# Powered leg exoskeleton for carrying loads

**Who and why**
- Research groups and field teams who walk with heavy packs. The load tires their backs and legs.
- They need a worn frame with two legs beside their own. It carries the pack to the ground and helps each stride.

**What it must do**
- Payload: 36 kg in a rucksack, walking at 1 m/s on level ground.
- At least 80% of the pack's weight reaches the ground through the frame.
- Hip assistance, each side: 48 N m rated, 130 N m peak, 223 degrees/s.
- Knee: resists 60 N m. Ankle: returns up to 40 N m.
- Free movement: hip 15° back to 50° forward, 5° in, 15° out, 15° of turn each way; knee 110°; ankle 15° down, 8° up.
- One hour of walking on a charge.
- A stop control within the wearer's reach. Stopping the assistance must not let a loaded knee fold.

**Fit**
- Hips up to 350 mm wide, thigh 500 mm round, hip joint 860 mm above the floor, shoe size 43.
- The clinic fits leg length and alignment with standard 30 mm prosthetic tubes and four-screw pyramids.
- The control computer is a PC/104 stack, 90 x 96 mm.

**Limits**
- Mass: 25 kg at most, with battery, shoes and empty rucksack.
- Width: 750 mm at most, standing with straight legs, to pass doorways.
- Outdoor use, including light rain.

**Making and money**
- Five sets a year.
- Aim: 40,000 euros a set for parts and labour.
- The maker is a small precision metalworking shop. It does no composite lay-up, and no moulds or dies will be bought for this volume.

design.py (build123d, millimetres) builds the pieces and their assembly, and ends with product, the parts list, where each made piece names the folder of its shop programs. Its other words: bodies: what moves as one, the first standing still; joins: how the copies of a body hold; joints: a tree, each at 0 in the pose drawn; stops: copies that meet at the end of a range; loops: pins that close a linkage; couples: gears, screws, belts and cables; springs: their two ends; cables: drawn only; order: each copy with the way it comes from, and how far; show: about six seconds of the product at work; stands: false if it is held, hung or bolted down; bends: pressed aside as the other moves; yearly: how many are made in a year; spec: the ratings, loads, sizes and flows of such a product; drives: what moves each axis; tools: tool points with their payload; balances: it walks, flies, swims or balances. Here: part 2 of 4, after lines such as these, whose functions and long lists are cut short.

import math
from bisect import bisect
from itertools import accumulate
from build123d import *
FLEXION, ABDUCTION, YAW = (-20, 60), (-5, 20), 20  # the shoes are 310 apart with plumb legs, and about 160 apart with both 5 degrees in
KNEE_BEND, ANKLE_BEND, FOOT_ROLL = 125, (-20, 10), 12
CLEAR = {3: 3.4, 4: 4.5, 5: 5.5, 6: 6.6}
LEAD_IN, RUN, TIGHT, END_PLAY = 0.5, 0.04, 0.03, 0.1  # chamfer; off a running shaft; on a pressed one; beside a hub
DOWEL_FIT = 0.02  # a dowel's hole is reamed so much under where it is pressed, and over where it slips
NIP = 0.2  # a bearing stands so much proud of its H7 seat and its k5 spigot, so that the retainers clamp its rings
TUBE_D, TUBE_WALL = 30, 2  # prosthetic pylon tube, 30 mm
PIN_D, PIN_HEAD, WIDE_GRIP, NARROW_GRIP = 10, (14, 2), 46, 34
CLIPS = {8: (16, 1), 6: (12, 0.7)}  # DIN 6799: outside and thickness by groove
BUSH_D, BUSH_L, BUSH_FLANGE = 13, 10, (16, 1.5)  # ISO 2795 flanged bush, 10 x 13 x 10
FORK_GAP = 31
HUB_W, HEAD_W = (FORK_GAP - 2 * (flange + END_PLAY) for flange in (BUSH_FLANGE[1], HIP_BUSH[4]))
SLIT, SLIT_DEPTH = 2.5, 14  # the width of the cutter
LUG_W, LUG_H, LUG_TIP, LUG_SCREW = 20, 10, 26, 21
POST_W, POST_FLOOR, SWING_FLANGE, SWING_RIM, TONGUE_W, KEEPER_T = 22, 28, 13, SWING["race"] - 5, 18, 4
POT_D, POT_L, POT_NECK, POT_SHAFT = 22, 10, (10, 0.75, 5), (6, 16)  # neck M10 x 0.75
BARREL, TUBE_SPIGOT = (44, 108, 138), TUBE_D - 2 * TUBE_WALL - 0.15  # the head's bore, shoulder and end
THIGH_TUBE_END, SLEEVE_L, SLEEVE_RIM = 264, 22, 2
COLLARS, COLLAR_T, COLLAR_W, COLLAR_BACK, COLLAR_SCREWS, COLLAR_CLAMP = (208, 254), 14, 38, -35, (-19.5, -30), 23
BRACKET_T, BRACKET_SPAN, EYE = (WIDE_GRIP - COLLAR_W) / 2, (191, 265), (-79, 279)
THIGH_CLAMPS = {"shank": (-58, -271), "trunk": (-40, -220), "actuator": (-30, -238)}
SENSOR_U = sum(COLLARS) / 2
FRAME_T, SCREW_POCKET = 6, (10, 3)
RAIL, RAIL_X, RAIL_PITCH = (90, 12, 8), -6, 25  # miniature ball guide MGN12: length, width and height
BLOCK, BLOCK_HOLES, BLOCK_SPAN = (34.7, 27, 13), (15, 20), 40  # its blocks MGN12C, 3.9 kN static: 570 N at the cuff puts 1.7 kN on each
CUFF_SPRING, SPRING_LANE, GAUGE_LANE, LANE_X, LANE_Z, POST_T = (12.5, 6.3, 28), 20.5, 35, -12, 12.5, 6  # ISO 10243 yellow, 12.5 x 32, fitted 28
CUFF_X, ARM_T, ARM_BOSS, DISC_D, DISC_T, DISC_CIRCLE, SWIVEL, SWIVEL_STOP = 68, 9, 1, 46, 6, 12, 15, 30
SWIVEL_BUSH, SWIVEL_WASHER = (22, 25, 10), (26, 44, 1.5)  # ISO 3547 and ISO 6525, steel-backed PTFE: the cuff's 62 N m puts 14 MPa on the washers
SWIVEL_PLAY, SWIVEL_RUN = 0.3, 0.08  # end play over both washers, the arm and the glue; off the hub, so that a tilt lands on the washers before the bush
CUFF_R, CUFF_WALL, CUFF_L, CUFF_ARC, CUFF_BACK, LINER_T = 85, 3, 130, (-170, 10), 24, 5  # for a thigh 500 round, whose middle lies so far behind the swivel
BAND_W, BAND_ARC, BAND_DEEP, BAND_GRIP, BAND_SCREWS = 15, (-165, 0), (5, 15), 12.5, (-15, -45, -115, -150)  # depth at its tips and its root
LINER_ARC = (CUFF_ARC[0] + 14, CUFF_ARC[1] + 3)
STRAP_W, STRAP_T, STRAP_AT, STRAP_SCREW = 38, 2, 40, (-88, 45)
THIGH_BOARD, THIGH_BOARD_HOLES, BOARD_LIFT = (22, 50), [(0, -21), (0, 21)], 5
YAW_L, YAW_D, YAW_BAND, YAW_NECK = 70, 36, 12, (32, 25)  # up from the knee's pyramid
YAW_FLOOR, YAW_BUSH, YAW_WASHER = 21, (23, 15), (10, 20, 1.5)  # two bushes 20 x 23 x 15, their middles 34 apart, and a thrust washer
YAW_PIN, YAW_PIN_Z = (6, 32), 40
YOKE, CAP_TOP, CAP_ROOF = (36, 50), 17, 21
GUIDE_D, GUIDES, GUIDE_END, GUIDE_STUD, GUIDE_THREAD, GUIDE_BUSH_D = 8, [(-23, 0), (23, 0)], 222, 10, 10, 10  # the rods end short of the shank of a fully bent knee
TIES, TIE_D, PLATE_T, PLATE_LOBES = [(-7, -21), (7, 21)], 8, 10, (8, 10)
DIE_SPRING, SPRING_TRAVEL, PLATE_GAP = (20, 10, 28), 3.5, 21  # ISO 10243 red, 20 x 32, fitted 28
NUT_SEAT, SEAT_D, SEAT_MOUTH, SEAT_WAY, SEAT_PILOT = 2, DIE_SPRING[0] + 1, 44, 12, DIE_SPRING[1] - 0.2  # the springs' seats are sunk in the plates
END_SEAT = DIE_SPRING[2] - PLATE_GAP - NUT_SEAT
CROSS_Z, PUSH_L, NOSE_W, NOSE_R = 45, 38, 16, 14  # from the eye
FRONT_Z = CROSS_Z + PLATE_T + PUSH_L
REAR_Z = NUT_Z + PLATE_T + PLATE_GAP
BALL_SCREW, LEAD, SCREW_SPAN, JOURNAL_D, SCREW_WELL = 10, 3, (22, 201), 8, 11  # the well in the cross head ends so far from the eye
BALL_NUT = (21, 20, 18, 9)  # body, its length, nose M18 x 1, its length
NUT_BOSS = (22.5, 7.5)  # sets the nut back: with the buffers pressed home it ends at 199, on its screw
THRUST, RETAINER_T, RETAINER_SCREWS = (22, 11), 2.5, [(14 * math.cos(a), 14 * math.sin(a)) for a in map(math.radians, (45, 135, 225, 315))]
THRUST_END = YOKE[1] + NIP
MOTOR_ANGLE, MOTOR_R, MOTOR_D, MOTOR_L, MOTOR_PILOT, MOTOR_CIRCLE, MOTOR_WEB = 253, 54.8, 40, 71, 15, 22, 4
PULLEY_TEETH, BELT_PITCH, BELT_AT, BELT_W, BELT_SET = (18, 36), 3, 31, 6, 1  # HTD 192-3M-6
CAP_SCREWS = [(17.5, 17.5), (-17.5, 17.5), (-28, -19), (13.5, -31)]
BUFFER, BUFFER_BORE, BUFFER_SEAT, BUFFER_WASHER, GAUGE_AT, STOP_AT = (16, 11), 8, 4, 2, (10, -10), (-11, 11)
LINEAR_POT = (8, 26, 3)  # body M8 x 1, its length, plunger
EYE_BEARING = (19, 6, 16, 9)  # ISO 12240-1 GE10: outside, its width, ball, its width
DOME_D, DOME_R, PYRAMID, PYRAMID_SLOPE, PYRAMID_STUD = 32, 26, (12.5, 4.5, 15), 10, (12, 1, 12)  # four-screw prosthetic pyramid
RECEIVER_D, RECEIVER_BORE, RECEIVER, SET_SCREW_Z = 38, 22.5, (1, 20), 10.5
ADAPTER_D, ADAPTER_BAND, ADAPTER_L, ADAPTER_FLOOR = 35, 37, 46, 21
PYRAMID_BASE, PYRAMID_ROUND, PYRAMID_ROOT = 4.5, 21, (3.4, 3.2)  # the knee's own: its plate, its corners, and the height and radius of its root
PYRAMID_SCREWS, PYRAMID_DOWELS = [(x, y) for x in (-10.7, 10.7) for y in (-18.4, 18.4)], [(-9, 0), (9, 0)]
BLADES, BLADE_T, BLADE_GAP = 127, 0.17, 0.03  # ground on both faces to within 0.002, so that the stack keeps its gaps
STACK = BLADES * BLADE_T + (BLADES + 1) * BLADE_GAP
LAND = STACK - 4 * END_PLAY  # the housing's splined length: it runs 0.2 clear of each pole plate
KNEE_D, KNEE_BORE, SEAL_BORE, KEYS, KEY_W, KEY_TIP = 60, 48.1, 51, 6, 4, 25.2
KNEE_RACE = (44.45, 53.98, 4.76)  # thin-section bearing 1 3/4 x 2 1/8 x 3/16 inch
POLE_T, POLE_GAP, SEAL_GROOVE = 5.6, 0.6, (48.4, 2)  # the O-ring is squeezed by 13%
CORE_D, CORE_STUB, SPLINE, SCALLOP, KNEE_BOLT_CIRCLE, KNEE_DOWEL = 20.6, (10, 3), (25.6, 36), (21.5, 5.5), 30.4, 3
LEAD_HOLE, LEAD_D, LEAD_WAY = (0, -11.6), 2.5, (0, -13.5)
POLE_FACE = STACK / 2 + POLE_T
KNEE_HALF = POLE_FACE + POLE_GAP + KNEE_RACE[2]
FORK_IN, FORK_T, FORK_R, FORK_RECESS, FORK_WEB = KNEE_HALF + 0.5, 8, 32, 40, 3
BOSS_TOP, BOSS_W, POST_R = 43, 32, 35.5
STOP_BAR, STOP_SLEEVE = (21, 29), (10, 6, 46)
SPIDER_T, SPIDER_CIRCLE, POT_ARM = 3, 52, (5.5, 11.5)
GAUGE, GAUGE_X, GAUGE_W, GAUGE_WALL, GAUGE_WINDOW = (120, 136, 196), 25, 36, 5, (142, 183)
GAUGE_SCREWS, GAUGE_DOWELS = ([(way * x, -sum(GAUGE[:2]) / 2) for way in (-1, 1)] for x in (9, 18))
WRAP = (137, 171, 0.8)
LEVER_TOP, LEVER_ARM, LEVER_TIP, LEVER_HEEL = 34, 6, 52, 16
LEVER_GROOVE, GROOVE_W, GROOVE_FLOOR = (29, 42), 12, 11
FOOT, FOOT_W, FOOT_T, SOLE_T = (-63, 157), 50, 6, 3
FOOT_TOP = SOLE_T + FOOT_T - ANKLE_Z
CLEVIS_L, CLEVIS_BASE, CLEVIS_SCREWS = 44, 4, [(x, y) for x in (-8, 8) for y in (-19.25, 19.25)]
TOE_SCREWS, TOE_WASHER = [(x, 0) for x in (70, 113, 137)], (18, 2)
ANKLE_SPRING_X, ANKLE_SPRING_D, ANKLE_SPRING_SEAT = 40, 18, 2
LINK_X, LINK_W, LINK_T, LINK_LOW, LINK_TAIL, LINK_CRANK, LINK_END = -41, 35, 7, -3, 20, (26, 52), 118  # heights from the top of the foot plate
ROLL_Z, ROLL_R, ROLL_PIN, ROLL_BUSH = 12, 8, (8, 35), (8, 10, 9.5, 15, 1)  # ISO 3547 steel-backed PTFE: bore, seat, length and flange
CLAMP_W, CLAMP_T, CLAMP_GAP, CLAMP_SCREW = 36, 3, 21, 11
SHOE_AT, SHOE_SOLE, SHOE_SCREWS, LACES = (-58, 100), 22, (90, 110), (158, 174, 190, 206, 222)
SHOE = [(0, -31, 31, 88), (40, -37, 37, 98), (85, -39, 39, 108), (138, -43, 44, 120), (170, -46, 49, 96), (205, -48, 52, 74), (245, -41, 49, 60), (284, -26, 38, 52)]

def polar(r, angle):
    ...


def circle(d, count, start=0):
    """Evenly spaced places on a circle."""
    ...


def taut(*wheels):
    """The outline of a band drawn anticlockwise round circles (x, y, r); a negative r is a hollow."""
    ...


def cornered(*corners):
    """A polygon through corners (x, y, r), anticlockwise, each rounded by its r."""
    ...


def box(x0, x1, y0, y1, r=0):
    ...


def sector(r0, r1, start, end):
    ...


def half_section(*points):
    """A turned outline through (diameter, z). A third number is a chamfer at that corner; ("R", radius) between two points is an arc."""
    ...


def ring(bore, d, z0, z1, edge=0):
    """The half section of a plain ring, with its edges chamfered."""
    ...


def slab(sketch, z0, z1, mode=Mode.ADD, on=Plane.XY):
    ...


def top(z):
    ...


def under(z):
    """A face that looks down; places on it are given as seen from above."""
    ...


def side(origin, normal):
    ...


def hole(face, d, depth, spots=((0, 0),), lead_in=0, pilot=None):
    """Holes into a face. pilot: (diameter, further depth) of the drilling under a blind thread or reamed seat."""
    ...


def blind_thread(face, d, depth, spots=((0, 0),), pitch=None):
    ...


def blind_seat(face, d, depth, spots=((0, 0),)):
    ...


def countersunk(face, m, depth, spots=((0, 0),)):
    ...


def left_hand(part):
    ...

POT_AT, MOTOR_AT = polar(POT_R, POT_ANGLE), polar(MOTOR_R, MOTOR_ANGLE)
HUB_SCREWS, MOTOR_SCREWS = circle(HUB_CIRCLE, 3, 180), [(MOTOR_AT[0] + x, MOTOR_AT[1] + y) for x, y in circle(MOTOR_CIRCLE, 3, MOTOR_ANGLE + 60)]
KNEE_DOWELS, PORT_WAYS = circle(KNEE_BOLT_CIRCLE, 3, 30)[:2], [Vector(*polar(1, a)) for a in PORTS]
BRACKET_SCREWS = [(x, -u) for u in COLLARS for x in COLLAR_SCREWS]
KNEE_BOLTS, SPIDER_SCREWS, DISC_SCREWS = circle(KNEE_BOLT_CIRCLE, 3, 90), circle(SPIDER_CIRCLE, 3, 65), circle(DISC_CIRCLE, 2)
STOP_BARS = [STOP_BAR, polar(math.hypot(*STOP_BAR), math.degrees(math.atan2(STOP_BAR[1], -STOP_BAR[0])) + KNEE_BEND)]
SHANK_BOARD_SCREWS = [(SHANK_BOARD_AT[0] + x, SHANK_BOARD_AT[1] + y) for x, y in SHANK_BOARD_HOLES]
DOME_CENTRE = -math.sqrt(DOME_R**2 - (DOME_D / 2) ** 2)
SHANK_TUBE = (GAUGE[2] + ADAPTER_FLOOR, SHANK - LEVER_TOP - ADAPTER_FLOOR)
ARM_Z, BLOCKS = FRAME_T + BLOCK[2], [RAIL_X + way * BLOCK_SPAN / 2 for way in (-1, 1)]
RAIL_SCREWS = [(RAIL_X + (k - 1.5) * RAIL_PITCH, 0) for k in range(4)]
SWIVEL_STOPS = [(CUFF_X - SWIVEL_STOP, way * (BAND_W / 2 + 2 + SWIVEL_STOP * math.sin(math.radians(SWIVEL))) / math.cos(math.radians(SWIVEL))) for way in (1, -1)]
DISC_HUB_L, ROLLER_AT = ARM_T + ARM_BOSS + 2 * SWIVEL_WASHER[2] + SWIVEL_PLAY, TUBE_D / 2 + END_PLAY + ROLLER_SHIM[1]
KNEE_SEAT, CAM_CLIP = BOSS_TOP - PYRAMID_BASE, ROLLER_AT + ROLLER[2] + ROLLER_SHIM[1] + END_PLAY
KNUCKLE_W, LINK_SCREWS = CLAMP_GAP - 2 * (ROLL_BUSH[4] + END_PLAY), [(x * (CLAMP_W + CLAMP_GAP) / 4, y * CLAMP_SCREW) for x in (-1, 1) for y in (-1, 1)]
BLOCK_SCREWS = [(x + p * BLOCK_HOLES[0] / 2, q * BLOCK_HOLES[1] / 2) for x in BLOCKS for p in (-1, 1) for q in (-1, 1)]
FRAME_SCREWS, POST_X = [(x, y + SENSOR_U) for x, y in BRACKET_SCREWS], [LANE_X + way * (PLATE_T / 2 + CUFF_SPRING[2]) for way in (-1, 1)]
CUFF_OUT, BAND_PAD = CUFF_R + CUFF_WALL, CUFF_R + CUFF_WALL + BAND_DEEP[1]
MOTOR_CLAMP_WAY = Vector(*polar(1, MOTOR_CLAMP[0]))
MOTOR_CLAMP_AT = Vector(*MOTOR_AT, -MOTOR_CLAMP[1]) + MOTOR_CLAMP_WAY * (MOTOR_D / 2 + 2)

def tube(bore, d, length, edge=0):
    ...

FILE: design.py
def make_thigh_tube():
    return tube(TUBE_D - 2 * TUBE_WALL, TUBE_D, THIGH_TUBE_END - BARREL[1])


def clamp_screw_hole(x, z):
    face = side((x, -LUG_W / 2, z), (0, -1, 0))
    hole(face, 5, LUG_W)
    hole(face, CLEAR[5], LUG_W / 2)


def make_collar():
    half, lug, tip = COLLAR_W / 2, LUG_W / 2, COLLAR_CLAMP + 5.5
    with BuildPart() as piece:
        slab(cornered((COLLAR_BACK, -half, 2), (8, -half, 10), (17, -lug, 3.5), (tip, -lug, 1), (tip, lug, 1), (17, lug, 3.5), (8, half, 10), (COLLAR_BACK, half, 2)), -COLLAR_T / 2, COLLAR_T / 2)
        hole(top(COLLAR_T / 2), TUBE_D, COLLAR_T, lead_in=LEAD_IN)
        hole(under(-COLLAR_T / 2), TUBE_D, 1, lead_in=LEAD_IN)
        slab(box(0, tip + 1, -SLIT / 2, SLIT / 2), -COLLAR_T, COLLAR_T, Mode.SUBTRACT)
        clamp_screw_hole(COLLAR_CLAMP, 0)
        for x in COLLAR_SCREWS:
            for way in (-1, 1):
                blind_thread(side((x, way * half, 0), (0, way, 0)), 5, 13.5)
    return piece.part


def bracket_outline():
    upper, lower = -5 - BRACKET_SPAN[0], 5 - BRACKET_SPAN[1]
    return taut((6, upper, 5), (COLLAR_BACK + 4, upper, 5), (-42, -218, 8), (-60, -243, -10), (EYE[0], -EYE[1], 13), (6, lower, 5))


def make_bracket_plate():
    with BuildPart() as piece:
        slab(bracket_outline(), -BRACKET_T / 2, BRACKET_T / 2)
        face = top(BRACKET_T / 2)
        hole(face, PIN_D, BRACKET_T, [(EYE[0], -EYE[1])])
        hole(face, CLEAR[5], BRACKET_T, BRACKET_SCREWS)
        hole(face, 3, BRACKET_T, [(x, y - SENSOR_U) for x, y in THIGH_BOARD_HOLES] + [*THIGH_CLAMPS.values()])
    return piece.part


def make_eye_spacer():
    return tube(PIN_D, 13, (COLLAR_W - EYE_BEARING[3]) / 2, 0.3)


def make_sensor_frame():
    """Carries the ball guide, and four posts for the springs; one post is longer and holds the potentiometer"""
    half, reach, free = (COLLARS[1] - COLLARS[0] + COLLAR_T) / 2, GAUGE_LANE + 7, BLOCK[1] / 2 + 1
    (rear, front), nose, seat = POST_X, RAIL_X + RAIL[0] / 2, RAIL[1] / 2 + 2
    lower = [(rear - POST_T, -half, 1), (front + POST_T, -half, 1), (nose, -seat, 2)]
    upper = [(nose, seat, 2), (front + POST_T, half, 4), (front + POST_T, reach, 1), (front, reach, 1), (front, half, 3.5), (rear - POST_T, half, 1)]
    with BuildPart() as piece:
        slab(cornered(*lower, *upper), 0, ARM_Z - 0.5)
        for gap in (box(rear - POST_T, nose, -free, free), box(front + POST_T, nose, -reach, reach), box(rear, front, -reach, reach)):
            slab(gap, FRAME_T, ARM_Z, Mode.SUBTRACT)
        for pair in (FRAME_SCREWS[:2], FRAME_SCREWS[2:]):
            slab(taut(*[(*p, SCREW_POCKET[0] / 2) for p in pair]), FRAME_T - SCREW_POCKET[1], FRAME_T, Mode.SUBTRACT)
        hole(top(FRAME_T), CLEAR[5], FRAME_T, FRAME_SCREWS)
        hole(top(FRAME_T), 3, FRAME_T, RAIL_SCREWS)
        hole(side((front + POST_T, GAUGE_LANE, LANE_Z), (1, 0, 0)), LINEAR_POT[0], POST_T + 1)
    return piece.part


def make_cuff_arm():
    """Rides on the two ball blocks, z = 0; its tabs stand between the springs, and its edge is hollowed to pass the potentiometer's nut by 3."""
    rear, front, low, free = LANE_X - PLATE_T / 2, LANE_X + PLATE_T / 2, FRAME_T + 0.5 - ARM_Z, BLOCK[1] / 2 + 1
    tail, edge, hollow, boss = BLOCK_SCREWS[0], SPRING_LANE + 4, 8.5, SWIVEL_WASHER[1] / 2
    with BuildPart() as piece:
        slab(taut((*tail, 5), (rear + 2, -edge, 3), (CUFF_X, 0, boss), (front + hollow + 1.5, edge + hollow, -hollow), (front - 2, GAUGE_LANE + 1, 3), (rear + 2, GAUGE_LANE + 1, 3), (tail[0], -tail[1], 5)), low, ARM_T)
        for gap in (box(rear - CUFF_L, rear, -CUFF_L, CUFF_L), box(front, CUFF_L, -CUFF_L, CUFF_L), box(rear, front, -free, free)):
            slab(gap, low, 0, Mode.SUBTRACT)
        with Locations((CUFF_X, 0, 0)):
            Cylinder(boss, ARM_BOSS, align=(Align.CENTER, Align.CENTER, Align.MAX))
        hole(top(ARM_T), SWIVEL_BUSH[1], ARM_T + ARM_BOSS, [(CUFF_X, 0)], 0.3)
        countersunk(top(ARM_T), 3, ARM_T, BLOCK_SCREWS)
        hole(top(ARM_T), 4 - DOWEL_FIT, ARM_T, SWIVEL_STOPS)
        for y, d in ((-SPRING_LANE, 4 - DOWEL_FIT), (SPRING_LANE, 4 - DOWEL_FIT), (GAUGE_LANE, LINEAR_POT[2])):
            hole(side((front, y, LANE_Z - ARM_Z), (1, 0, 0)), d, PLATE_T)
    return piece.part


def make_swivel_disc():
    hub = SWIVEL_BUSH[0] - SWIVEL_RUN
    with BuildPart() as piece:
        revolve(half_section((0, -DISC_T), (DISC_D, -DISC_T, 1), (DISC_D, 0, LEAD_IN), (hub, 0), (hub, DISC_HUB_L, LEAD_IN), (0, DISC_HUB_L)))
        blind_thread(top(DISC_HUB_L), 5, 9, DISC_SCREWS)
    return piece.part


def cuff_face(angle, z=0, r=CUFF_R):
    """A place on the inside of the cuff, looking at its axis."""
    return side((*polar(r, angle), z), (*polar(-1, angle), 0))


def band_outline():
    (tip, root), pad = BAND_DEEP, CUFF_BACK + DISC_D / 2 - 2
    with BuildSketch() as sketch:
        add(taut((0, tip - root, CUFF_OUT + tip), (pad, 2 - BAND_PAD, 2)))
        add(sector(CUFF_OUT, 2 * BAND_PAD, *BAND_ARC), mode=Mode.INTERSECT)
        add(box(CUFF_BACK - DISC_CIRCLE, CUFF_BACK + DISC_CIRCLE, BAND_GRIP - BAND_PAD, 0, 2), mode=Mode.SUBTRACT)
    return sketch.sketch


def make_cuff_band():
    """Backs the shell and takes the hip's drive to the swivel: 570 N is 56 N m and 100 MPa at its root"""
    with BuildPart() as piece:
        slab(band_outline(), -BAND_W / 2, BAND_W / 2)
        hole(Plane.XZ.offset(BAND_PAD), CLEAR[5], BAND_GRIP, [(CUFF_BACK + x, 0) for x, _ in DISC_SCREWS])
        for angle in BAND_SCREWS:
            hole(cuff_face(angle, r=CUFF_OUT - 1), 3, BAND_DEEP[1] + 5)
    return piece.part


def make_cuff_shell():
    """Open toward the other leg; the band lies round its middle."""
    half = CUFF_L / 2
    with BuildPart() as piece:
        slab(sector(CUFF_R, CUFF_OUT, *CUFF_ARC), -half, half)
        slab(cornered((-CUFF_OUT, -half, 12), (0, -half, 120), (CUFF_OUT + 4, 5 - half, 0), (CUFF_OUT + 4, half - 5, 0), (0, half, 120), (-CUFF_OUT, half, 12)), -CUFF_OUT - 1, CUFF_OUT + 1, Mode.INTERSECT, Plane.XZ)
        for face in [*map(cuff_face, BAND_SCREWS), *(cuff_face(STRAP_SCREW[0], way * STRAP_SCREW[1]) for way in (-1, 1))]:
            countersunk(face, 3, CUFF_WALL + 1)
            hole(face.offset(1), 2.24 * 3, 1)
    return piece.part


def make_cuff_liner():
    with BuildPart() as piece:
        slab(sector(CUFF_R - LINER_T, CUFF_R, *LINER_ARC), -CUFF_L / 2 - 1, CUFF_L / 2 + 1)
    return piece.part


def tube_clamp(mouth):
    """The bore, lug, slit and screw hole at the mouth of a 30 mm tube socket."""
    slab(box(0, LUG_TIP, -LUG_W / 2, LUG_W / 2, 1), mouth - LUG_H, mouth)
    hole(top(mouth), TUBE_D, LUG_H, lead_in=LEAD_IN)
    slab(box(0, LUG_TIP + 1, -SLIT / 2, SLIT / 2), mouth - SLIT_DEPTH, mouth, Mode.SUBTRACT)
    clamp_screw_hole(LUG_SCREW, mouth - LUG_H / 2)


def receiver_mouth():
    """The pyramid receiver's bore and spherical seat, from inside to its rim."""
    seat = DOME_CENTRE + math.sqrt(DOME_R**2 - (RECEIVER_BORE / 2) ** 2)
    rim = 2 * math.sqrt(DOME_R**2 - (RECEIVER[0] - DOME_CENTRE) ** 2)
    return [(RECEIVER_BORE, seat), ("R", DOME_R), (rim, RECEIVER[0]), (RECEIVER_D, RECEIVER[0], 1)]


def set_screw_faces(out):
    """Four planes parallel to the pyramid's faces, so far out from them."""
    reach = PYRAMID[0] / 2 + (SET_SCREW_Z - PYRAMID[1]) * math.tan(math.radians(PYRAMID_SLOPE))
    level, fall = polar(1, PYRAMID_SLOPE)
    return [side((*polar(reach, a), SET_SCREW_Z), (*polar(level, a), -fall)).offset(out) for a in (0, 90, 180, 270)]


def make_yaw_housing():
    """Sits on the knee's pyramid, whose base is z = 0, and turns on the slide rod in two bushes. The rod's cross pin, in a slot, keeps it on and ends its turn."""
    (neck, neck_top), (seat, _), (pin, long) = YAW_NECK, YAW_BUSH, YAW_PIN
    roof, band, recess, web = PYRAMID[2] + 1.5, YAW_L - YAW_BAND, YAW_WASHER[1] + 0.2, YAW_FLOOR - YAW_WASHER[2]
    outside = [(RECEIVER_D, RECEIVER[1]), (neck, RECEIVER[1] + 3), (neck, neck_top), (YAW_D, neck_top + 3), (YAW_D, band - 1), (RECEIVER_D, band), (RECEIVER_D, YAW_L, LEAD_IN)]
    sweep_y = (long / 2 - 0.1 * pin) * math.sin(math.radians(YAW)) + pin / 2 * math.cos(math.radians(YAW))
    with BuildPart() as piece:
        revolve(half_section((0, roof), (RECEIVER_BORE, roof), *receiver_mouth(), *outside, (seat, YAW_L, LEAD_IN), (seat, YAW_FLOOR), (recess, YAW_FLOOR), (recess, web), (0, web)))
        with BuildSketch(Plane.YZ):
            with Locations((0, YAW_PIN_Z)):
                SlotOverall(2 * sweep_y, pin + 2 * END_PLAY)
        extrude(amount=YAW_D, both=True, mode=Mode.SUBTRACT)
        for face in set_screw_faces(14):
            hole(face, 8, 13)
    return piece.part


# ================================================================ actuator
def carriage_outline():
    (guide, tie), lobes = PLATE_LOBES, (GUIDES[1], TIES[1], GUIDES[0], TIES[0])
    return taut(*[(*p, r) for p, r in zip(lobes, (guide, tie, guide, tie))])


def make_yoke():
    """The motor slides in slots to set the belt's tension. The rear buffers stand in two open pockets."""
    near, far = (-s for s in YOKE)
    thick = near - far
    with BuildPart() as piece:
        slab(taut((*GUIDES[1], 8), (*CAP_SCREWS[0], 5.5), (*CAP_SCREWS[1], 5.5), (*GUIDES[0], 8), (*MOTOR_AT, MOTOR_D / 2 + 2), (*CAP_SCREWS[3], 6)), far, near)
        for x, y in GUIDES:
            slab(taut((x, y, BUFFER[0] / 2 + 0.5), (2 * x, y, BUFFER[0])), far, far + BUFFER_SEAT, Mode.SUBTRACT)
        hole(under(far), THRUST[0], THRUST[1] - NIP, lead_in=LEAD_IN)
        hole(top(near), THRUST[0] - 4, thick)
        hole(top(near), MOTOR_D - 8, thick - MOTOR_WEB, [MOTOR_AT])
        with BuildSketch(top(far)):
            for spots, d in (([MOTOR_AT], MOTOR_PILOT), (MOTOR_SCREWS, CLEAR[3])):
                with Locations(*spots):
                    SlotCenterToCenter(2 * BELT_SET, d, rotation=MOTOR_ANGLE)
        extrude(amount=MOTOR_WEB, mode=Mode.SUBTRACT)
        hole(top(near), 6, thick, GUIDES)
        hole(top(near), 4, thick, CAP_SCREWS)
        blind_thread(under(far), 3, 6.5, RETAINER_SCREWS)
        hole(side((*polar(MOTOR_R + MOTOR_D / 2 + 2, MOTOR_ANGLE), near - 4), (*polar(1, MOTOR_ANGLE), 0)), 4, 8)  # for the key of the pulley's set screw
        hole(side(MOTOR_CLAMP_AT, MOTOR_CLAMP_WAY), 3, 8)
    return piece.part


def make_yoke_cap():
    """Covers the belt, and carries the tongue for the cross pin."""
    with BuildPart() as piece:
        slab(taut((*CAP_SCREWS[0], 5.5), (*CAP_SCREWS[1], 5.5), (*CAP_SCREWS[2], 5), (*MOTOR_AT, MOTOR_D / 2 - 2), (*CAP_SCREWS[3], 6), (0, 0, 23.5)), -YOKE[0], -CAP_TOP)
        slab(taut((0, 0, 20.5), (*MOTOR_AT, 12.5)), -YOKE[0], -CAP_ROOF, Mode.SUBTRACT)
        slab(box(-TONGUE_W / 2, TONGUE_W / 2, -POST_W / 2, POST_W / 2, 2), -CAP_TOP, POST_W / 2)
        for way in (-1, 1):
            hole(side((way * TONGUE_W / 2, 0, 0), (way, 0, 0)), BUSH_D, TONGUE_W, lead_in=0.3)
        hole(top(-CAP_TOP), CLEAR[4], YOKE[0], CAP_SCREWS)
        hole(top(-CAP_TOP), 8, 4.5, CAP_SCREWS)
    return piece.part


def make_yoke_left():
    return left_hand(make_yoke())


def make_yoke_cap_left():
    return left_hand(make_yoke_cap())


def make_bearing_retainer():
    half = GUIDES[1][0] - BUFFER[0] / 2 - 0.5
    with BuildPart() as piece:
        revolve(ring(THRUST[0] - 4, 36, 0, RETAINER_T))
        slab(box(-half, half, -20, 20), 0, RETAINER_T, Mode.INTERSECT)
        countersunk(top(RETAINER_T), 3, RETAINER_T, RETAINER_SCREWS)
    return piece.part


def make_guide_rod():
    d, length = GUIDE_D - RUN, GUIDE_END - YOKE[1] + BUFFER_SEAT
    with BuildPart() as piece:
        revolve(half_section((0, -length), (d, -length, LEAD_IN), (d, 0), (4.6, 0), (4.6, 2), (6, 2), (6, GUIDE_STUD, 0.7), (0, GUIDE_STUD)))
        blind_thread(under(-length), 4, GUIDE_THREAD)
    return piece.part


def make_buffer():
    """Urethane, 85 Shore A; 1700 N squeezes them by a quarter. The motor's 11 J squeezes the four in front by a third, and the two behind, with the series springs, by 40%"""
    return tube(BUFFER_BORE, *BUFFER)


def carriage_plate(centre, tie, bushes):
    with BuildPart() as piece:
        slab(carriage_outline(), -PLATE_T / 2, PLATE_T / 2)
        hole(top(PLATE_T / 2), centre, PLATE_T)
        hole(top(PLATE_T / 2), tie, PLATE_T, TIES)
        for face in (top(PLATE_T / 2), under(-PLATE_T / 2)):
            hole(face, GUIDE_BUSH_D, PLATE_T, bushes, 0.3)
    return piece.part


def spring_seats(way, deep, pilot=0, joined=False):
    """Two seats in a plate's upper or lower face, open toward its rim. pilot: a boss that is left to centre each spring; joined: they run out into the middle hole."""
    with BuildSketch() as seats:
        for x, y in TIES:
            add(taut((x, y, SEAT_D / 2), (2 * x, 2 * y, SEAT_MOUTH / 2)))
        if joined:
            add(taut(*[(*p, SEAT_WAY / 2) for p in TIES]))
        if pilot:
            with Locations(*TIES):
                Circle(pilot / 2, mode=Mode.SUBTRACT)
    slab(seats.sketch, *sorted((way * PLATE_T / 2, way * (PLATE_T / 2 - deep))), Mode.SUBTRACT)


def make_rear_plate():
    with BuildPart() as piece:
        add(carriage_plate(BALL_NUT[0] + 2, 5, GUIDES))
        spring_seats(-1, END_SEAT, SEAT_PILOT, joined=True)
    return piece.part


def make_rear_plate_left():
    return left_hand(make_rear_plate())


def make_nut_plate():
    """The ties' bushes stand out of its seats and centre the springs."""
    with BuildPart() as piece:
        add(carriage_plate(BALL_NUT[2], GUIDE_BUSH_D, GUIDES))
        for way, face in ((1, top(PLATE_T / 2)), (-1, under(-PLATE_T / 2))):
            spring_seats(way, NUT_SEAT)
            hole(face.offset(-NUT_SEAT), GUIDE_BUSH_D, PLATE_T, TIES, 0.3)
        revolve(ring(BALL_NUT[2], NUT_BOSS[0], PLATE_T / 2, PLATE_T / 2 + NUT_BOSS[1]))
        hole(top(PLATE_T / 2), 4 - DOWEL_FIT, PLATE_T, [STOP_AT])
        hole(top(PLATE_T / 2), LINEAR_POT[2], PLATE_T, [GAUGE_AT])
    return piece.part


def make_nut_plate_left():
    return left_hand(make_nut_plate())


def spring_stop(gap):
    return tube(4 - DOWEL_FIT, 6, gap - SPRING_TRAVEL, 0.2)


def make_travel_stop():
    """On each face of the nut plate; takes blows over 2350 N off the springs."""
    return spring_stop(PLATE_GAP)


def make_cuff_stop():
    """Inside each of the cuff's springs; takes what is over 615 N"""
    return spring_stop(CUFF_SPRING[2])


def make_front_plate():
    """Its ends are forked, to pass over the front buffers."""
    half, notch, tip = PLATE_T / 2, BUFFER[0] / 2 + 0.5, 2
    x, y = GUIDES[1][0] + PLATE_LOBES[0] - 2 * tip, notch + tip + 0.5
    with BuildPart() as piece:
        slab(taut((x, -y, tip), (x, y, tip), (*TIES[1], PLATE_LOBES[1]), (-x, y, tip), (-x, -y, tip), (*TIES[0], PLATE_LOBES[1])), -half, half)
        for guide, _ in GUIDES:
            slab(taut((guide, 0, notch), (2 * guide, 0, notch)), -half, half, Mode.SUBTRACT)
        spring_seats(1, END_SEAT, SEAT_PILOT)
        hole(top(half), BALL_SCREW + 2, PLATE_T)
        hole(top(half), CLEAR[5], PLATE_T, TIES)
        hole(top(half), LINEAR_POT[0], PLATE_T, [GAUGE_AT])
    return piece.part


def make_front_plate_left():
    return left_hand(make_front_plate())

def make_cross_head():
    """The eye is the origin; the ball screw's end runs down inside the nose, and the guide rods' buffers pass beside it."""
    near, far = CROSS_Z - PLATE_T / 2, CROSS_Z + PLATE_T / 2
    (seat, wide), lobe, x, y = EYE_BEARING[:2], NOSE_R - TIES[1][0], NOSE_R - 1, NOSE_W / 2
    with BuildPart() as piece:
        slab(taut((*TIES[1], lobe), (-x, y, 1), (*TIES[0], lobe), (x, -y, 1)), near, far)
        hole(top(far), CLEAR[5], PLATE_T, TIES)
        slab(taut((0, 0, NOSE_R), (NOSE_R, near, 0), (-NOSE_R, near, 0)), -NOSE_W / 2, NOSE_W / 2, on=Plane.XZ)
        hole(top(far), BALL_SCREW + 1, far - SCREW_WELL)
        face = Plane.XZ.offset(NOSE_W / 2)
        hole(face, seat - TIGHT, (NOSE_W + wide) / 2, lead_in=LEAD_IN)
        hole(face, seat - 2, NOSE_W)
    return piece.part


def make_cross_head_left():
    return left_hand(make_cross_head())


def make_spring_tube():
    return tube(5.2, TIE_D - RUN, REAR_Z - FRONT_Z - PLATE_T, 0.2)


def make_push_tube():
    return tube(5.2, TIE_D + 2, PUSH_L, 0.2)


# ================================================================ knee: its axis is z, and +y runs up the leg
def spline_keys(bore, width, tip):
    with BuildSketch() as sketch:
        Circle(bore / 2)
        with PolarLocations(tip - 2, KEYS):
            Rectangle(4, width)
    return sketch.sketch


def make_knee_housing():
    """The outer spline; the flanks of its boss meet the stop bars."""
    half, blend = BOSS_W / 2, 5.5
    root = math.sqrt((KNEE_D / 2 + blend + 0.1) ** 2 - (half + blend) ** 2)
    with BuildPart() as piece:
        slab(taut((0, 0, KNEE_D / 2), (half + blend, root, -blend), (half - 0.5, KNEE_SEAT - 0.5, 0.5), (0.5 - half, KNEE_SEAT - 0.5, 0.5), (-half - blend, root, -blend)), -KNEE_HALF, KNEE_HALF)
        slab(spline_keys(KNEE_BORE, KEY_W, KEY_TIP), -KNEE_HALF, KNEE_HALF, Mode.SUBTRACT)
        for face in (top(KNEE_HALF), under(-KNEE_HALF)):
            hole(face, SEAL_BORE, KNEE_HALF - LAND / 2)
            hole(face, KNEE_RACE[1], KNEE_RACE[2], lead_in=0.3)
            hole(face.offset(-KNEE_RACE[2]), SEAL_BORE, 1, lead_in=LEAD_IN)  # eases the O-ring in
        seat = Plane((0, KNEE_SEAT, 0), (1, 0, 0), (0, 1, 0))
        blind_thread(seat, 4, 9, PYRAMID_SCREWS)
        blind_seat(seat, 4 - DOWEL_FIT, 6, PYRAMID_DOWELS)
        blind_thread(top(KNEE_HALF), 3, 11, [(0, POST_R)])
        for way in PORT_WAYS:
            hole(side(way * KNEE_D / 2, way), 3, KNEE_D / 2 - KEY_TIP + 1)
    return piece.part


def make_knee_pyramid():
    """The four-screw prosthetic pyramid on a plate. Two dowels set its flats square to the knee's axis, and 60 N m pulls on each screw with 1.1 kN"""
    (neck, start, end), (root, blend), rim = PYRAMID, PYRAMID_ROOT, PYRAMID_ROUND / 2
    half = lambda z: neck / 2 + (z - start) * math.tan(math.radians(PYRAMID_SLOPE))
    with BuildPart() as piece:
        revolve(half_section((0, 0), (DOME_D, 0), ("R", -DOME_R), (PYRAMID_ROUND, DOME_CENTRE + math.sqrt(DOME_R**2 - rim**2)), (PYRAMID_ROUND, end, LEAD_IN), (0, end)))
        for way in circle(2, 4):
            slab(cornered((half(root), root, blend), (DOME_D, root, 0), (DOME_D, end, 0), (half(end), end, 0)), -rim, rim, Mode.SUBTRACT, Plane((0, 0, 0), (*way, 0), (way[1], -way[0], 0)))
        slab(box(-BOSS_W / 2 - 0.1, BOSS_W / 2 + 0.1, -KNEE_HALF, KNEE_HALF, 1), -PYRAMID_BASE, 0)
        countersunk(top(0), 4, PYRAMID_BASE, PYRAMID_SCREWS)
        blind_seat(under(-PYRAMID_BASE), 4 + DOWEL_FIT, 4.5, PYRAMID_DOWELS)
    return piece.part


def make_outer_blade():
    with BuildPart() as piece:
        slab(spline_keys(KNEE_BORE - 0.4, KEY_W - 0.3, KEY_TIP - 0.2), 0, BLADE_T)
        hole(top(BLADE_T), SPLINE[1] + 0.8, BLADE_T)
    return piece.part


def scalloped(play):
    with BuildSketch() as sketch:
        Circle(SPLINE[1] / 2 + play)
        with PolarLocations(SCALLOP[0], KEYS):
            Circle(SCALLOP[1] - play, mode=Mode.SUBTRACT)
    return sketch.sketch


def make_inner_blade():
    with BuildPart() as piece:
        revolve(ring(0, KNEE_BORE - 0.8, 0, BLADE_T))
        slab(scalloped(0.15), 0, BLADE_T, Mode.SUBTRACT)
    return piece.part


def make_inner_spline():
    with BuildPart() as piece:
        slab(scalloped(0), -STACK / 2, STACK / 2)
        hole(top(STACK / 2), SPLINE[0], STACK, lead_in=0.3)
        hole(top(STACK / 2), 3.2, STACK, KNEE_BOLTS)
        hole(top(STACK / 2), KNEE_DOWEL + DOWEL_FIT, STACK, KNEE_DOWELS)
    return piece.part


def make_core():
    stub, end = CORE_STUB[0] - RUN, STACK / 2 + CORE_STUB[1]
    with BuildPart() as piece:
        revolve(half_section((0, -end), (stub, -end, LEAD_IN), (stub, -STACK / 2), (CORE_D, -STACK / 2, 0.3), (CORE_D, STACK / 2, 0.3), (stub, STACK / 2), (stub, end, LEAD_IN), (0, end)))
    return piece.part


def make_pole_plate():
    rim, (root, wide) = SEAL_BORE - 0.15, SEAL_GROOVE
    with BuildPart() as piece:
        revolve(half_section((CORE_STUB[0], 0, 0.3), (rim, 0, 0.3), (rim, (POLE_T - wide) / 2), (root, (POLE_T - wide) / 2), (root, (POLE_T + wide) / 2), (rim, (POLE_T + wide) / 2), (rim, POLE_T, 0.3), (CORE_STUB[0], POLE_T)))
        hole(top(POLE_T), 3.2, POLE_T, KNEE_BOLTS)
        hole(top(POLE_T), KNEE_DOWEL + DOWEL_FIT, POLE_T, KNEE_DOWELS)
        hole(top(POLE_T), LEAD_D, POLE_T, [LEAD_HOLE])
    return piece.part


def make_knee_fork():
    """Its inner face is z = 0; the spigot carries the bearing and presses on the pole plate."""
    foot, spigot = 5 - GAUGE[1], POLE_FACE - FORK_IN
    with BuildPart() as piece:
        slab(taut((0, 0, FORK_R), (-31, -35, -12), (-22, -78, 16), (-30, -116, 8), (-19, foot, 5), (20, foot, 5), (23, -116, 7), (FORK_R + 28, -26, -30), (FORK_R - 16, 0, 16), (*STOP_BAR, 6.5), (0, FORK_R + 14.5, -14)), 0, FORK_T)
        revolve(half_section((0, spigot), (KNEE_RACE[0], spigot, 0.3), (KNEE_RACE[0], -0.5), (KNEE_RACE[0] + 3, -0.5), (KNEE_RACE[0] + 3, 0), (0, 0)))
        slab(taut((8, -70, 10), (-14, -90, 12), (-19, -110, 7), (11, -110, 7)), 0, FORK_T, Mode.SUBTRACT)
        face = top(FORK_T)
        hole(face, FORK_RECESS, FORK_T - spigot - FORK_WEB, lead_in=2)
        hole(face, 3.2, FORK_T - spigot, KNEE_BOLTS)
        hole(face, KNEE_DOWEL - DOWEL_FIT, FORK_T - spigot, KNEE_DOWELS)
        hole(face, 8, FORK_T - spigot, [LEAD_WAY])
        hole(face, STOP_SLEEVE[1] - TIGHT, FORK_T, STOP_BARS + GAUGE_DOWELS)
        hole(face, CLEAR[5], FORK_T, GAUGE_SCREWS)
        hole(face, 3, FORK_T, SHANK_BOARD_SCREWS + SPIDER_SCREWS)
    return piece.part


def make_knee_fork_left():
    return left_hand(make_knee_fork())


def make_stop_sleeve():
    return tube(STOP_SLEEVE[1], STOP_SLEEVE[0], STOP_SLEEVE[2])


def spider_outline():
    hollows = circle(40, 3, 125)
    return taut(*[w for arm, hollow in zip(SPIDER_SCREWS, hollows) for w in ((*arm, 4), (*hollow, -11))])


def make_pot_spider():
    with BuildPart() as piece:
        slab(spider_outline(), 0, SPIDER_T)
        hole(top(SPIDER_T), POT_NECK[0] + 0.2, SPIDER_T)
        hole(top(SPIDER_T), CLEAR[3], SPIDER_T, SPIDER_SCREWS)
    return piece.part


def make_pot_arm():
    """Ties the potentiometer's shaft to the knee housing; its post passes over the fork's rim."""
    near, far = POT_ARM
    foot = KNEE_HALF - FORK_IN - FORK_T
    with BuildPart() as piece:
        slab(taut((0, 0, 7.5), (0, POST_R, 3.5)), near, far)
        with Locations((0, POST_R, foot)):
            Cylinder(3, near - foot, align=(Align.CENTER, Align.CENTER, Align.MIN))
        hole(top(far), POT_SHAFT[0], far - near, lead_in=0.3)
        hole(top(far), CLEAR[3], far - foot, [(0, POST_R)])
        hole(side((0, -7.5, (near + far) / 2), (0, -1, 0)), 3, 7.5)
    return piece.part


# ================================================================ shank and foot
def make_gauge_frame():
    """A bridge is bonded inside each of its two pillars."""
    upper, step, lower = (-u for u in GAUGE)
    with BuildPart() as piece:
        slab(box(-GAUGE_X, GAUGE_X, lower, upper, 3), -GAUGE_W / 2, GAUGE_W / 2)
        slab(cornered((-GAUGE_X, step, 0), (GAUGE_X, step, 0), (GAUGE_X, upper, 3), (-GAUGE_X, upper, 3)), -FORK_IN, FORK_IN)
        slab(box(GAUGE_WALL - GAUGE_X, GAUGE_X - GAUGE_WALL, -GAUGE_WINDOW[1], -GAUGE_WINDOW[0], 6), -FORK_IN, FORK_IN, Mode.SUBTRACT)
        for face in (top(FORK_IN), under(-FORK_IN)):
            blind_thread(face, 5, 13.5, GAUGE_SCREWS)
        hole(top(FORK_IN), STOP_SLEEVE[1] + DOWEL_FIT, 2 * FORK_IN, GAUGE_DOWELS)
        hole(side((0, lower, 0), (0, -1, 0)), PYRAMID_STUD[0], GAUGE[2] - GAUGE_WINDOW[1])
        hole(side((0, upper, 0), (0, 1, 0)), 6, GAUGE_WINDOW[0] - GAUGE[0], lead_in=LEAD_IN)  # way for the gauge leads
    return piece.part


def make_tube_adapter():
    with BuildPart() as piece:
        revolve(half_section((RECEIVER_BORE, ADAPTER_FLOOR), *receiver_mouth(), (RECEIVER_D, RECEIVER[1] - 6), (ADAPTER_D, RECEIVER[1]), (ADAPTER_D, ADAPTER_L - LUG_H), (ADAPTER_BAND, ADAPTER_L - LUG_H), (ADAPTER_BAND, ADAPTER_L), (TUBE_D, ADAPTER_L, LEAD_IN), (TUBE_D, ADAPTER_FLOOR)))
        tube_clamp(ADAPTER_L)
        for face in set_screw_faces(14):
            hole(face, 8, 13)
    return piece.part


def make_shank_tube():
    return tube(TUBE_D - 2 * TUBE_WALL, TUBE_D, SHANK_TUBE[1] - SHANK_TUBE[0])


def make_ankle_lever():
    """+y runs up the shank. Its two heels meet the clevis at the ends of the ankle's range."""
    heels = [(way * LEVER_HEEL, (FOOT_TOP + CLEVIS_BASE + 3 + LEVER_HEEL * math.sin(a)) / math.cos(a), 3) for way, a in zip((-1, 1), (math.radians(abs(b)) for b in ANKLE_BEND))]
    half = DOME_D / 2
    with BuildPart() as piece:
        slab(taut(*heels, (LEVER_HEEL + 9, LEVER_ARM - 6, -6), (LEVER_TIP - 4, LEVER_ARM + 4, 4), (half + 6, LEVER_TOP - 7, -6), (half - 1, LEVER_TOP - 1, 1), (1 - half, LEVER_TOP - 1, 1)), -HUB_W / 2, HUB_W / 2)
        for face in (top(HUB_W / 2), under(-HUB_W / 2)):
            hole(face, BUSH_D, HUB_W, lead_in=LEAD_IN)
        slab(taut(*[(x, 0, GROOVE_W / 2) for x in LEVER_GROOVE]), -LEVER_TOP, -GROOVE_FLOOR, Mode.SUBTRACT, Plane.XZ)
        blind_thread(side((0, LEVER_TOP, 0), (0, 1, 0)), PYRAMID_STUD[0], PYRAMID_STUD[2] + 1.5, pitch=PYRAMID_STUD[1])
    return piece.part


def make_ankle_clevis():
    half, floor = CLEVIS_L / 2, FOOT_TOP + CLEVIS_BASE
    with BuildPart() as piece:
        slab(taut((0, 0, 11), (2 - half, floor - 1, 2), (0.5 - half, FOOT_TOP + 0.5, 0.5), (half - 0.5, FOOT_TOP + 0.5, 0.5), (half - 2, floor - 1, 2)), -WIDE_GRIP / 2, WIDE_GRIP / 2, on=Plane.XZ)
        slab(box(-CLEVIS_L, CLEVIS_L, -FORK_GAP / 2, FORK_GAP / 2), floor, CLEVIS_L, Mode.SUBTRACT)
        hole(Plane.XZ.offset(WIDE_GRIP / 2), PIN_D, WIDE_GRIP, lead_in=0.3)
        blind_thread(under(FOOT_TOP), 4, 11.5, CLEVIS_SCREWS)
    return piece.part


def foot_outline():
    return box(*FOOT, -FOOT_W / 2, FOOT_W / 2, 8)


def make_foot_plate():
    with BuildPart() as piece:
        slab(foot_outline(), 0, FOOT_T)
        countersunk(under(0), 4, FOOT_T, CLEVIS_SCREWS + [(LINK_X + x, y) for x, y in LINK_SCREWS])
        hole(top(FOOT_T), 5, FOOT_T, TOE_SCREWS)
        hole(top(FOOT_T), ANKLE_SPRING_D + 0.2, ANKLE_SPRING_SEAT, [(ANKLE_SPRING_X, 0)])
    return piece.part


def make_tread():
    with BuildPart() as piece:
        slab(foot_outline(), 0, SOLE_T)
    return piece.part


def make_ankle_spring():
    """Urethane, 85 Shore A: 180 N/mm on its 40 mm lever is 288 N m a radian."""
    return tube(0, ANKLE_SPRING_D, LEVER_ARM - FOOT_TOP + ANKLE_SPRING_SEAT)


def make_shoe_link():
    """Hinged in the leg's plane to let the foot roll; the two flats under its knuckle land on the clamp. 1000 N on either sole bends it to 250 MPa."""
    (start, end), roll, high, low = LINK_CRANK, math.radians(FOOT_ROLL), ROLL_Z + ROLL_R, ROLL_Z - ROLL_R
    flat = lambda y: ROLL_Z - (ROLL_Z - CLAMP_T) / math.cos(roll) + abs(y) * math.tan(roll)
    keel, face, half = (low - flat(0)) / math.tan(roll), LINK_LOW + LINK_T, KNUCKLE_W / 2
    lower = [(-LINK_TAIL, flat(LINK_TAIL), 1), (-keel, low, 3), (keel, low, 3), (start, flat(start), 6), (end, LINK_LOW, 6), (LINK_END, LINK_LOW, 1)]
    upper = [(LINK_END, face, 1), (end + 4, face, 10), (start - 2, high, 10), (-ROLL_R / 2, high, ROLL_R), (-LINK_TAIL, ROLL_Z, 2)]
    with BuildPart() as piece:
        slab(cornered(*lower, *upper), -LINK_W / 2, LINK_W / 2, on=Plane.YZ)
        for way in (1, -1):
            flank = [(half, -2 * LINK_TAIL, 0), (LINK_W, -2 * LINK_TAIL, 0), (LINK_W, end, 0), (LINK_W / 2, end, 0), (LINK_W / 2, start + LINK_W / 2 - half, 8), (half, start, 8)]
            slab(cornered(*[(way * x, y, r) for x, y, r in flank[::way]]), LINK_LOW, high, Mode.SUBTRACT)
            hole(side((way * half, 0, ROLL_Z), (way, 0, 0)), ROLL_BUSH[1], KNUCKLE_W, lead_in=0.3)
        hole(top(face), CLEAR[4], LINK_T, [(0, y) for y in SHOE_SCREWS])
    return piece.part


def make_link_clamp():
    """Holds the link's pin in two lugs, and is screwed down at its four corners"""
    with BuildPart() as piece:
        slab(taut((0, ROLL_Z, ROLL_R), (6 - LINK_TAIL, ROLL_Z - 5, 6), (0.5 - LINK_TAIL, 0.5, 0.5), (LINK_TAIL - 0.5, 0.5, 0.5), (LINK_TAIL - 6, ROLL_Z - 5, 6)), -CLAMP_W / 2, CLAMP_W / 2, on=Plane.YZ)
        slab(box(-CLAMP_GAP / 2, CLAMP_GAP / 2, -FOOT_W, FOOT_W), CLAMP_T, ROLL_Z + ROLL_R, Mode.SUBTRACT)
        hole(side((CLAMP_W / 2, 0, ROLL_Z), (1, 0, 0)), ROLL_PIN[0] - DOWEL_FIT, CLAMP_W, lead_in=0.3)
        blind_thread(under(0), 4, 7.5, LINK_SCREWS)
    return piece.part


# ================================================================ bought parts
CAP_HEAD = {3: (5.5, 2.5), 4: (7, 3), 5: (8.5, 4), 6: (10, 5)}  # ISO 4762: head, key
BUTTON_HEAD = {3: (5.7, 1.65, 2), 4: (7.6, 2.2, 2.5), 5: (9.5, 2.75, 3), 6: (10.5, 3.3, 4)}  # ISO 7380: head, height, key
FLAT_KEY, SET_KEY = {3: 2, 4: 2.5, 5: 3, 6: 4}, {3: 1.5, 8: 4}


def hexagon(flats):
    with BuildSketch() as sketch:
        RegularPolygon(flats / 2, 6, major_radius=False)
    return sketch.sketch


def screw(d, length, head, key, crown, socket):
    with BuildPart() as piece:
        revolve(half_section((0, -length), (d, -length, 0.1 * d), *head, (0, crown)))
        slab(hexagon(key), crown - socket, crown, Mode.SUBTRACT)
    return piece.part


def make_cap_screw(d, length):
    head, key = CAP_HEAD[d]
    return screw(d, length, [(d, 0), (head, 0), (head, d, 0.08 * d)], key, d, 0.55 * d)


def make_button_screw(d, length):
    head, high, key = BUTTON_HEAD[d]
    return screw(d, length, [(d, 0), (head, 0), (head, 0.15 * high), ("R", -head / 2), (1.25 * key, high)], key, high, 0.6 * high)


def make_flat_screw(d, length):
    return screw(d, length, [(d, -0.62 * d), (2.24 * d, 0)], FLAT_KEY[d], 0, 0.4 * d)


def make_set_screw(d, length):
    return screw(d, length, [(d, 0)], SET_KEY[d], 0, 0.45 * d)


def make_nut(d, flats, high):
    with BuildPart() as piece:
        slab(hexagon(flats), 0, high)
        hole(top(high), d, high)
    return piece.part


def make_clinch_nut():
    with BuildPart() as piece:
        revolve(half_section((6, -0.9), (8.7, -0.9), (8.7, 0), (11, 0), (11, 4), (6, 4)))
    return piece.part


def make_dowel(d, length):
    return tube(0, d, length, 0.1 * d)


def make_clip(groove):
    d, thick = CLIPS[groove]
    with BuildPart() as piece:
        revolve(ring(groove, d, 0, thick))
        slab(cornered((0, -0.42 * groove, 0), (d / 2, -0.55 * groove, 0), (d / 2, 0.55 * groove, 0), (0, 0.42 * groove, 0)), 0, thick, Mode.SUBTRACT)
    return piece.part


def make_o_ring():
    with BuildPart() as piece:
        Torus(49.5 / 2, 0.75)
    return piece.part


def make_plain_bush(bore, seat, length):
    return tube(bore, seat + TIGHT, length, 0.2)


def make_flanged_bush(bore, seat, length, flange, thick):
    """The flange's seat is z = 0."""
    d = seat + TIGHT
    with BuildPart() as piece:
        revolve(half_section((bore, thick - length), (d, thick - length, 0.3), (d, 0), (flange, 0), (flange, thick), (bore, thick, 0.3)))
    return piece.part


def make_inner_race(bore, d, wide):
    return tube(bore, bore + 0.36 * (d - bore), wide, 0.2)


def make_outer_race(bore, d, wide):
    """With its balls and seals, which lie a little below its faces."""
    balls, land = bore + 0.36 * (d - bore) + 0.1, d - 0.28 * (d - bore)
    with BuildPart() as piece:
        revolve(half_section((balls, 0.3), (land, 0.3), (land, 0), (d, 0, 0.2), (d, wide, 0.2), (land, wide), (land, wide - 0.3), (balls, wide - 0.3)))
    return piece.part


def make_eye_ball():
    with BuildPart() as piece:
        Sphere(EYE_BEARING[2] / 2)
        revolve(ring(PIN_D, EYE_BEARING[0], -EYE_BEARING[3] / 2, EYE_BEARING[3] / 2), mode=Mode.INTERSECT)
    return piece.part


def make_eye_race():
    with BuildPart() as piece:
        revolve(ring(0, EYE_BEARING[0], -EYE_BEARING[1] / 2, EYE_BEARING[1] / 2, 0.3))
        Sphere(EYE_BEARING[2] / 2 + RUN, mode=Mode.SUBTRACT)
    return piece.part


def flat(d, z0, z1, mode=Mode.SUBTRACT):
    """The 0.5 mm flat on a shaft, toward +x."""
    slab(box(d / 2 - 0.5, d / 2, -d / 3, d / 3), z0, z1, mode)


def make_pot_body():
    neck, _, long = POT_NECK
    with BuildPart() as piece:
        revolve(half_section((POT_SHAFT[0], -long), (neck, -long), (neck, 0), (POT_D, 0), (POT_D, POT_L, 1), (0, POT_L), (0, POT_L / 2), (POT_SHAFT[0], POT_L / 2)))
        slab(box(POT_D / 2 - 1, POT_D / 2 + 2, -4, 4), 3, 6)  # terminals
    return piece.part


def make_pot_shaft():
    with BuildPart() as piece:
        revolve(ring(0, POT_SHAFT[0] - RUN, -POT_SHAFT[1], POT_L / 2 - END_PLAY, 0.3))
        flat(POT_SHAFT[0], -POT_SHAFT[1], -POT_NECK[2] - 0.5)
    return piece.part


def make_linear_pot():
    """Its plunger leaves at z = 0."""
    d, length, plunger = LINEAR_POT
    with BuildPart() as piece:
        revolve(half_section((plunger + 0.1, 0), (d, 0, LEAD_IN), (d, -length, LEAD_IN), (0, -length), (0, -length + 6), (plunger + 0.1, -length + 6)))
    return piece.part


def make_plunger(reach):
    """From 12 inside its body to the M3 end, 4 deep in the part that it follows."""
    with BuildPart() as piece:
        revolve(ring(0, LINEAR_POT[2], -12, reach + 4, 0.3))
    return piece.part


def make_motor():
    """Brushed 40 mm motor with its encoder; the flange is z = 0."""
    with BuildPart() as piece:
        revolve(half_section((6.1, 2), (MOTOR_PILOT - RUN, 2), (MOTOR_PILOT - RUN, 0), (MOTOR_D, 0, LEAD_IN), (MOTOR_D, -MOTOR_L, LEAD_IN), (0, -MOTOR_L), (0, -MOTOR_L + 6), (6.1, -MOTOR_L + 6), (6.1, -60), (26, -60), (26, -10), (6.1, -10)))
        slab(taut((0, 0, 15), (18, -11, 4), (18, 11, 4)), -MOTOR_L - 20, -MOTOR_L)
        hole(top(0), 3, 6, circle(MOTOR_CIRCLE, 3, 60))
    return piece.part


def make_armature():
    with BuildPart() as piece:
        revolve(half_section((0, -MOTOR_L + 7), (6, -MOTOR_L + 7), (6, -59.9), (25, -59.9), (25, -10.1), (6, -10.1), (6, 20, LEAD_IN), (0, 20)))
        flat(6, 4, 20)
    return piece.part


def pulley_d(teeth):
    return teeth * BELT_PITCH / math.pi - 0.76


def make_pulley(teeth, bore, hub, hub_end, flanged):
    """The belt's middle is z = 0."""
    d, half = pulley_d(teeth), BELT_W / 2 + 0.5
    with BuildPart() as piece:
        revolve(half_section((bore, -hub_end), (hub, -hub_end), (hub, -half), (d, -half), (d, half), (bore, half)))
        with BuildSketch():
            with PolarLocations(d / 2 - 0.35, teeth):
                Circle(0.9)
        extrude(amount=half, both=True, mode=Mode.SUBTRACT)
        for z in (-half - 1, half) if flanged else ():
            revolve(ring(bore, d + 4, z, z + 1))
    return piece.part


def make_motor_pulley():
    """Without flanges: the belt slides on over it, and a key reaches the motor's screws beside it."""
    with BuildPart() as piece:
        add(make_pulley(PULLEY_TEETH[0], 6, 14, 12.5, False))
        hole(side((7, 0, BELT_AT - YOKE[0] - 4), (1, 0, 0)), 3, 7)
    return piece.part


def make_driven_pulley():
    """Its bore has a flat, which drives the ball screw."""
    with BuildPart() as piece:
        add(make_pulley(PULLEY_TEETH[1], JOURNAL_D, 12, THRUST_END - THRUST[1] - BELT_AT, True))
        flat(JOURNAL_D, -BELT_W / 2, BELT_W / 2, Mode.ADD)
    return piece.part


def make_timing_belt():
    wheels = lambda t: taut((*MOTOR_AT, pulley_d(PULLEY_TEETH[0]) / 2 + t), (0, 0, pulley_d(PULLEY_TEETH[1]) / 2 + t))
    with BuildPart() as piece:
        slab(wheels(1.3), -BELT_W / 2, BELT_W / 2)
        slab(wheels(0), -BELT_W / 2, BELT_W / 2, Mode.SUBTRACT)
    return piece.part


def make_ball_screw():
    near, far = (-s for s in SCREW_SPAN)
    with BuildPart() as piece:
        revolve(half_section((0, far), (BALL_SCREW, far, LEAD_IN), (BALL_SCREW, -THRUST_END), (JOURNAL_D, -THRUST_END), (JOURNAL_D, near, LEAD_IN), (0, near)))
        flat(JOURNAL_D, -BELT_AT - BELT_W / 2 - 1, near)
    return piece.part


def make_ball_nut():
    d, long, nose, deep = BALL_NUT
    with BuildPart() as piece:
        revolve(half_section((BALL_SCREW + 0.06, -deep), (nose, -deep, LEAD_IN), (nose, 0), (d, 0), (d, long, LEAD_IN), (BALL_SCREW + 0.06, long)))
    return piece.part


def make_die_spring(d, bore, long, turns):
    """Flat wire between two closed and ground ends."""
    with BuildPart() as piece:
        with BuildLine(mode=Mode.PRIVATE) as coil:
            Helix((long - 2.6) / turns, long - 2.6, (d + bore) / 4, center=(0, 0, 1.3))
        sweep(Plane.XZ * box(bore / 2 + 0.3, d / 2 - 0.3, 1.3 - d / 16, 1.3 + d / 16), coil.line, is_frenet=True)
        for z in (0, long - 1.6):
            revolve(ring(bore + 0.3, d - 0.3, z, z + 1.6))
    return piece.part


def rail_section(play):
    """With a groove for the balls in each side."""
    _, wide, high = RAIL
    with BuildSketch() as sketch:
        add(box(-wide / 2 - play, wide / 2 + play, 0, high + play))
        with Locations((-wide / 2 - 0.3, high - 2.2), (wide / 2 + 0.3, high - 2.2)):
            Circle(1.2 - play, mode=Mode.SUBTRACT)
    return sketch.sketch


def make_sensor_rail():
    spots = [(x - RAIL_X, y) for x, y in RAIL_SCREWS]
    with BuildPart() as piece:
        slab(rail_section(0), -RAIL[0] / 2, RAIL[0] / 2, on=Plane.YZ)
        hole(top(RAIL[2]), 3.5, RAIL[2], spots)
        hole(top(RAIL[2]), 6, 4.5, spots)
    return piece.part


def make_ball_block():
    long, wide, high = BLOCK
    with BuildPart() as piece:
        slab(box(-wide / 2, wide / 2, 3, high, 0.5), -long / 2, long / 2, on=Plane.YZ)
        slab(rail_section(RUN / 2), -long / 2, long / 2, Mode.SUBTRACT, Plane.YZ)
        hole(top(high), 3, 3.5, [(x - BLOCKS[0], y) for x, y in BLOCK_SCREWS[:4]])
    return piece.part


def make_pyramid():
    neck, start, end = PYRAMID
    with BuildPart() as piece:
        revolve(half_section((0, -PYRAMID_STUD[2]), (PYRAMID_STUD[0], -PYRAMID_STUD[2], 0.6), (PYRAMID_STUD[0], 0), (DOME_D, 0), ("R", -DOME_R), (0, DOME_CENTRE + DOME_R)))
        half = lambda z: neck / 2 + (z - start) * math.tan(math.radians(PYRAMID_SLOPE))
        loft([Pos(0, 0, z) * box(-half(z), half(z), -half(z), half(z), 2) for z in (start - 2, end)])
    return piece.part


def make_coil():
    return tube(CORE_D + 0.1, SPLINE[0] - 0.2, STACK - 0.2)


def make_bridge():
    with BuildPart() as piece:
        slab(box(-6, 6, -9, 9), 0, 0.2)
        for x in (-4.5, -1.5, 1.5, 4.5):
            slab(box(x - 1, x + 1, 5.5, 8), 0.2, 0.8)  # solder pads
    return piece.part


def make_gauge_wrap():
    t = WRAP[2]
    with BuildPart() as piece:
        slab(box(-GAUGE_X - t, GAUGE_X + t, -GAUGE_W / 2 - t, GAUGE_W / 2 + t, t), -WRAP[1], -WRAP[0])
        slab(box(-GAUGE_X, GAUGE_X, -GAUGE_W / 2, GAUGE_W / 2), -WRAP[1], -WRAP[0], Mode.SUBTRACT)
    return piece.part


def make_strap():
    """Hook-and-loop strap with its tail turned back over the front; between the shell's edges it lies on the thigh."""
    r, (rear, front) = CUFF_OUT, CUFF_ARC
    loop = lambda t: taut((0, 0, r + t), (*polar(CUFF_R + 0.1, front + 3), CUFF_WALL + t), (0, 0, CUFF_R - LINER_T + t), (*polar(CUFF_R + 0.1, rear - 3), CUFF_WALL + t))
    with BuildPart() as piece:
        slab(loop(STRAP_T), -STRAP_W / 2, STRAP_W / 2)
        slab(loop(0), -STRAP_W / 2, STRAP_W / 2, Mode.SUBTRACT)
        slab(sector(r + 1, r + 8, -42, 8), 1 - STRAP_W / 2, STRAP_W / 2 - 1)
        slab(sector(r + 1, r + 10, -47, -41), -2 - STRAP_W / 2, STRAP_W / 2 + 2)  # buckle
        for way in (-1, 1):
            hole(cuff_face(STRAP_SCREW[0], way * (STRAP_SCREW[1] - STRAP_AT)), CLEAR[3], CUFF_WALL + STRAP_T + 1)
    return piece.part


def make_strap_nut():
    with BuildPart() as piece:
        revolve(half_section((3, 0), (10, 0), (10, 1), ("R", -4), (4, 4.2), (0, 4.2), (0, 3.6), (3, 3.6)))
    return piece.part


def shoe_rows(wall):
    last, floor = len(SHOE) - 1, SHOE_SOLE - 8
    return [(x + wall * ((k == 0) - (k == last)), y0 + wall, y1 - wall, floor - 20 + wall, high - 1.5 * wall, 2.6, floor) for k, (x, y0, y1, high) in enumerate(SHOE)]
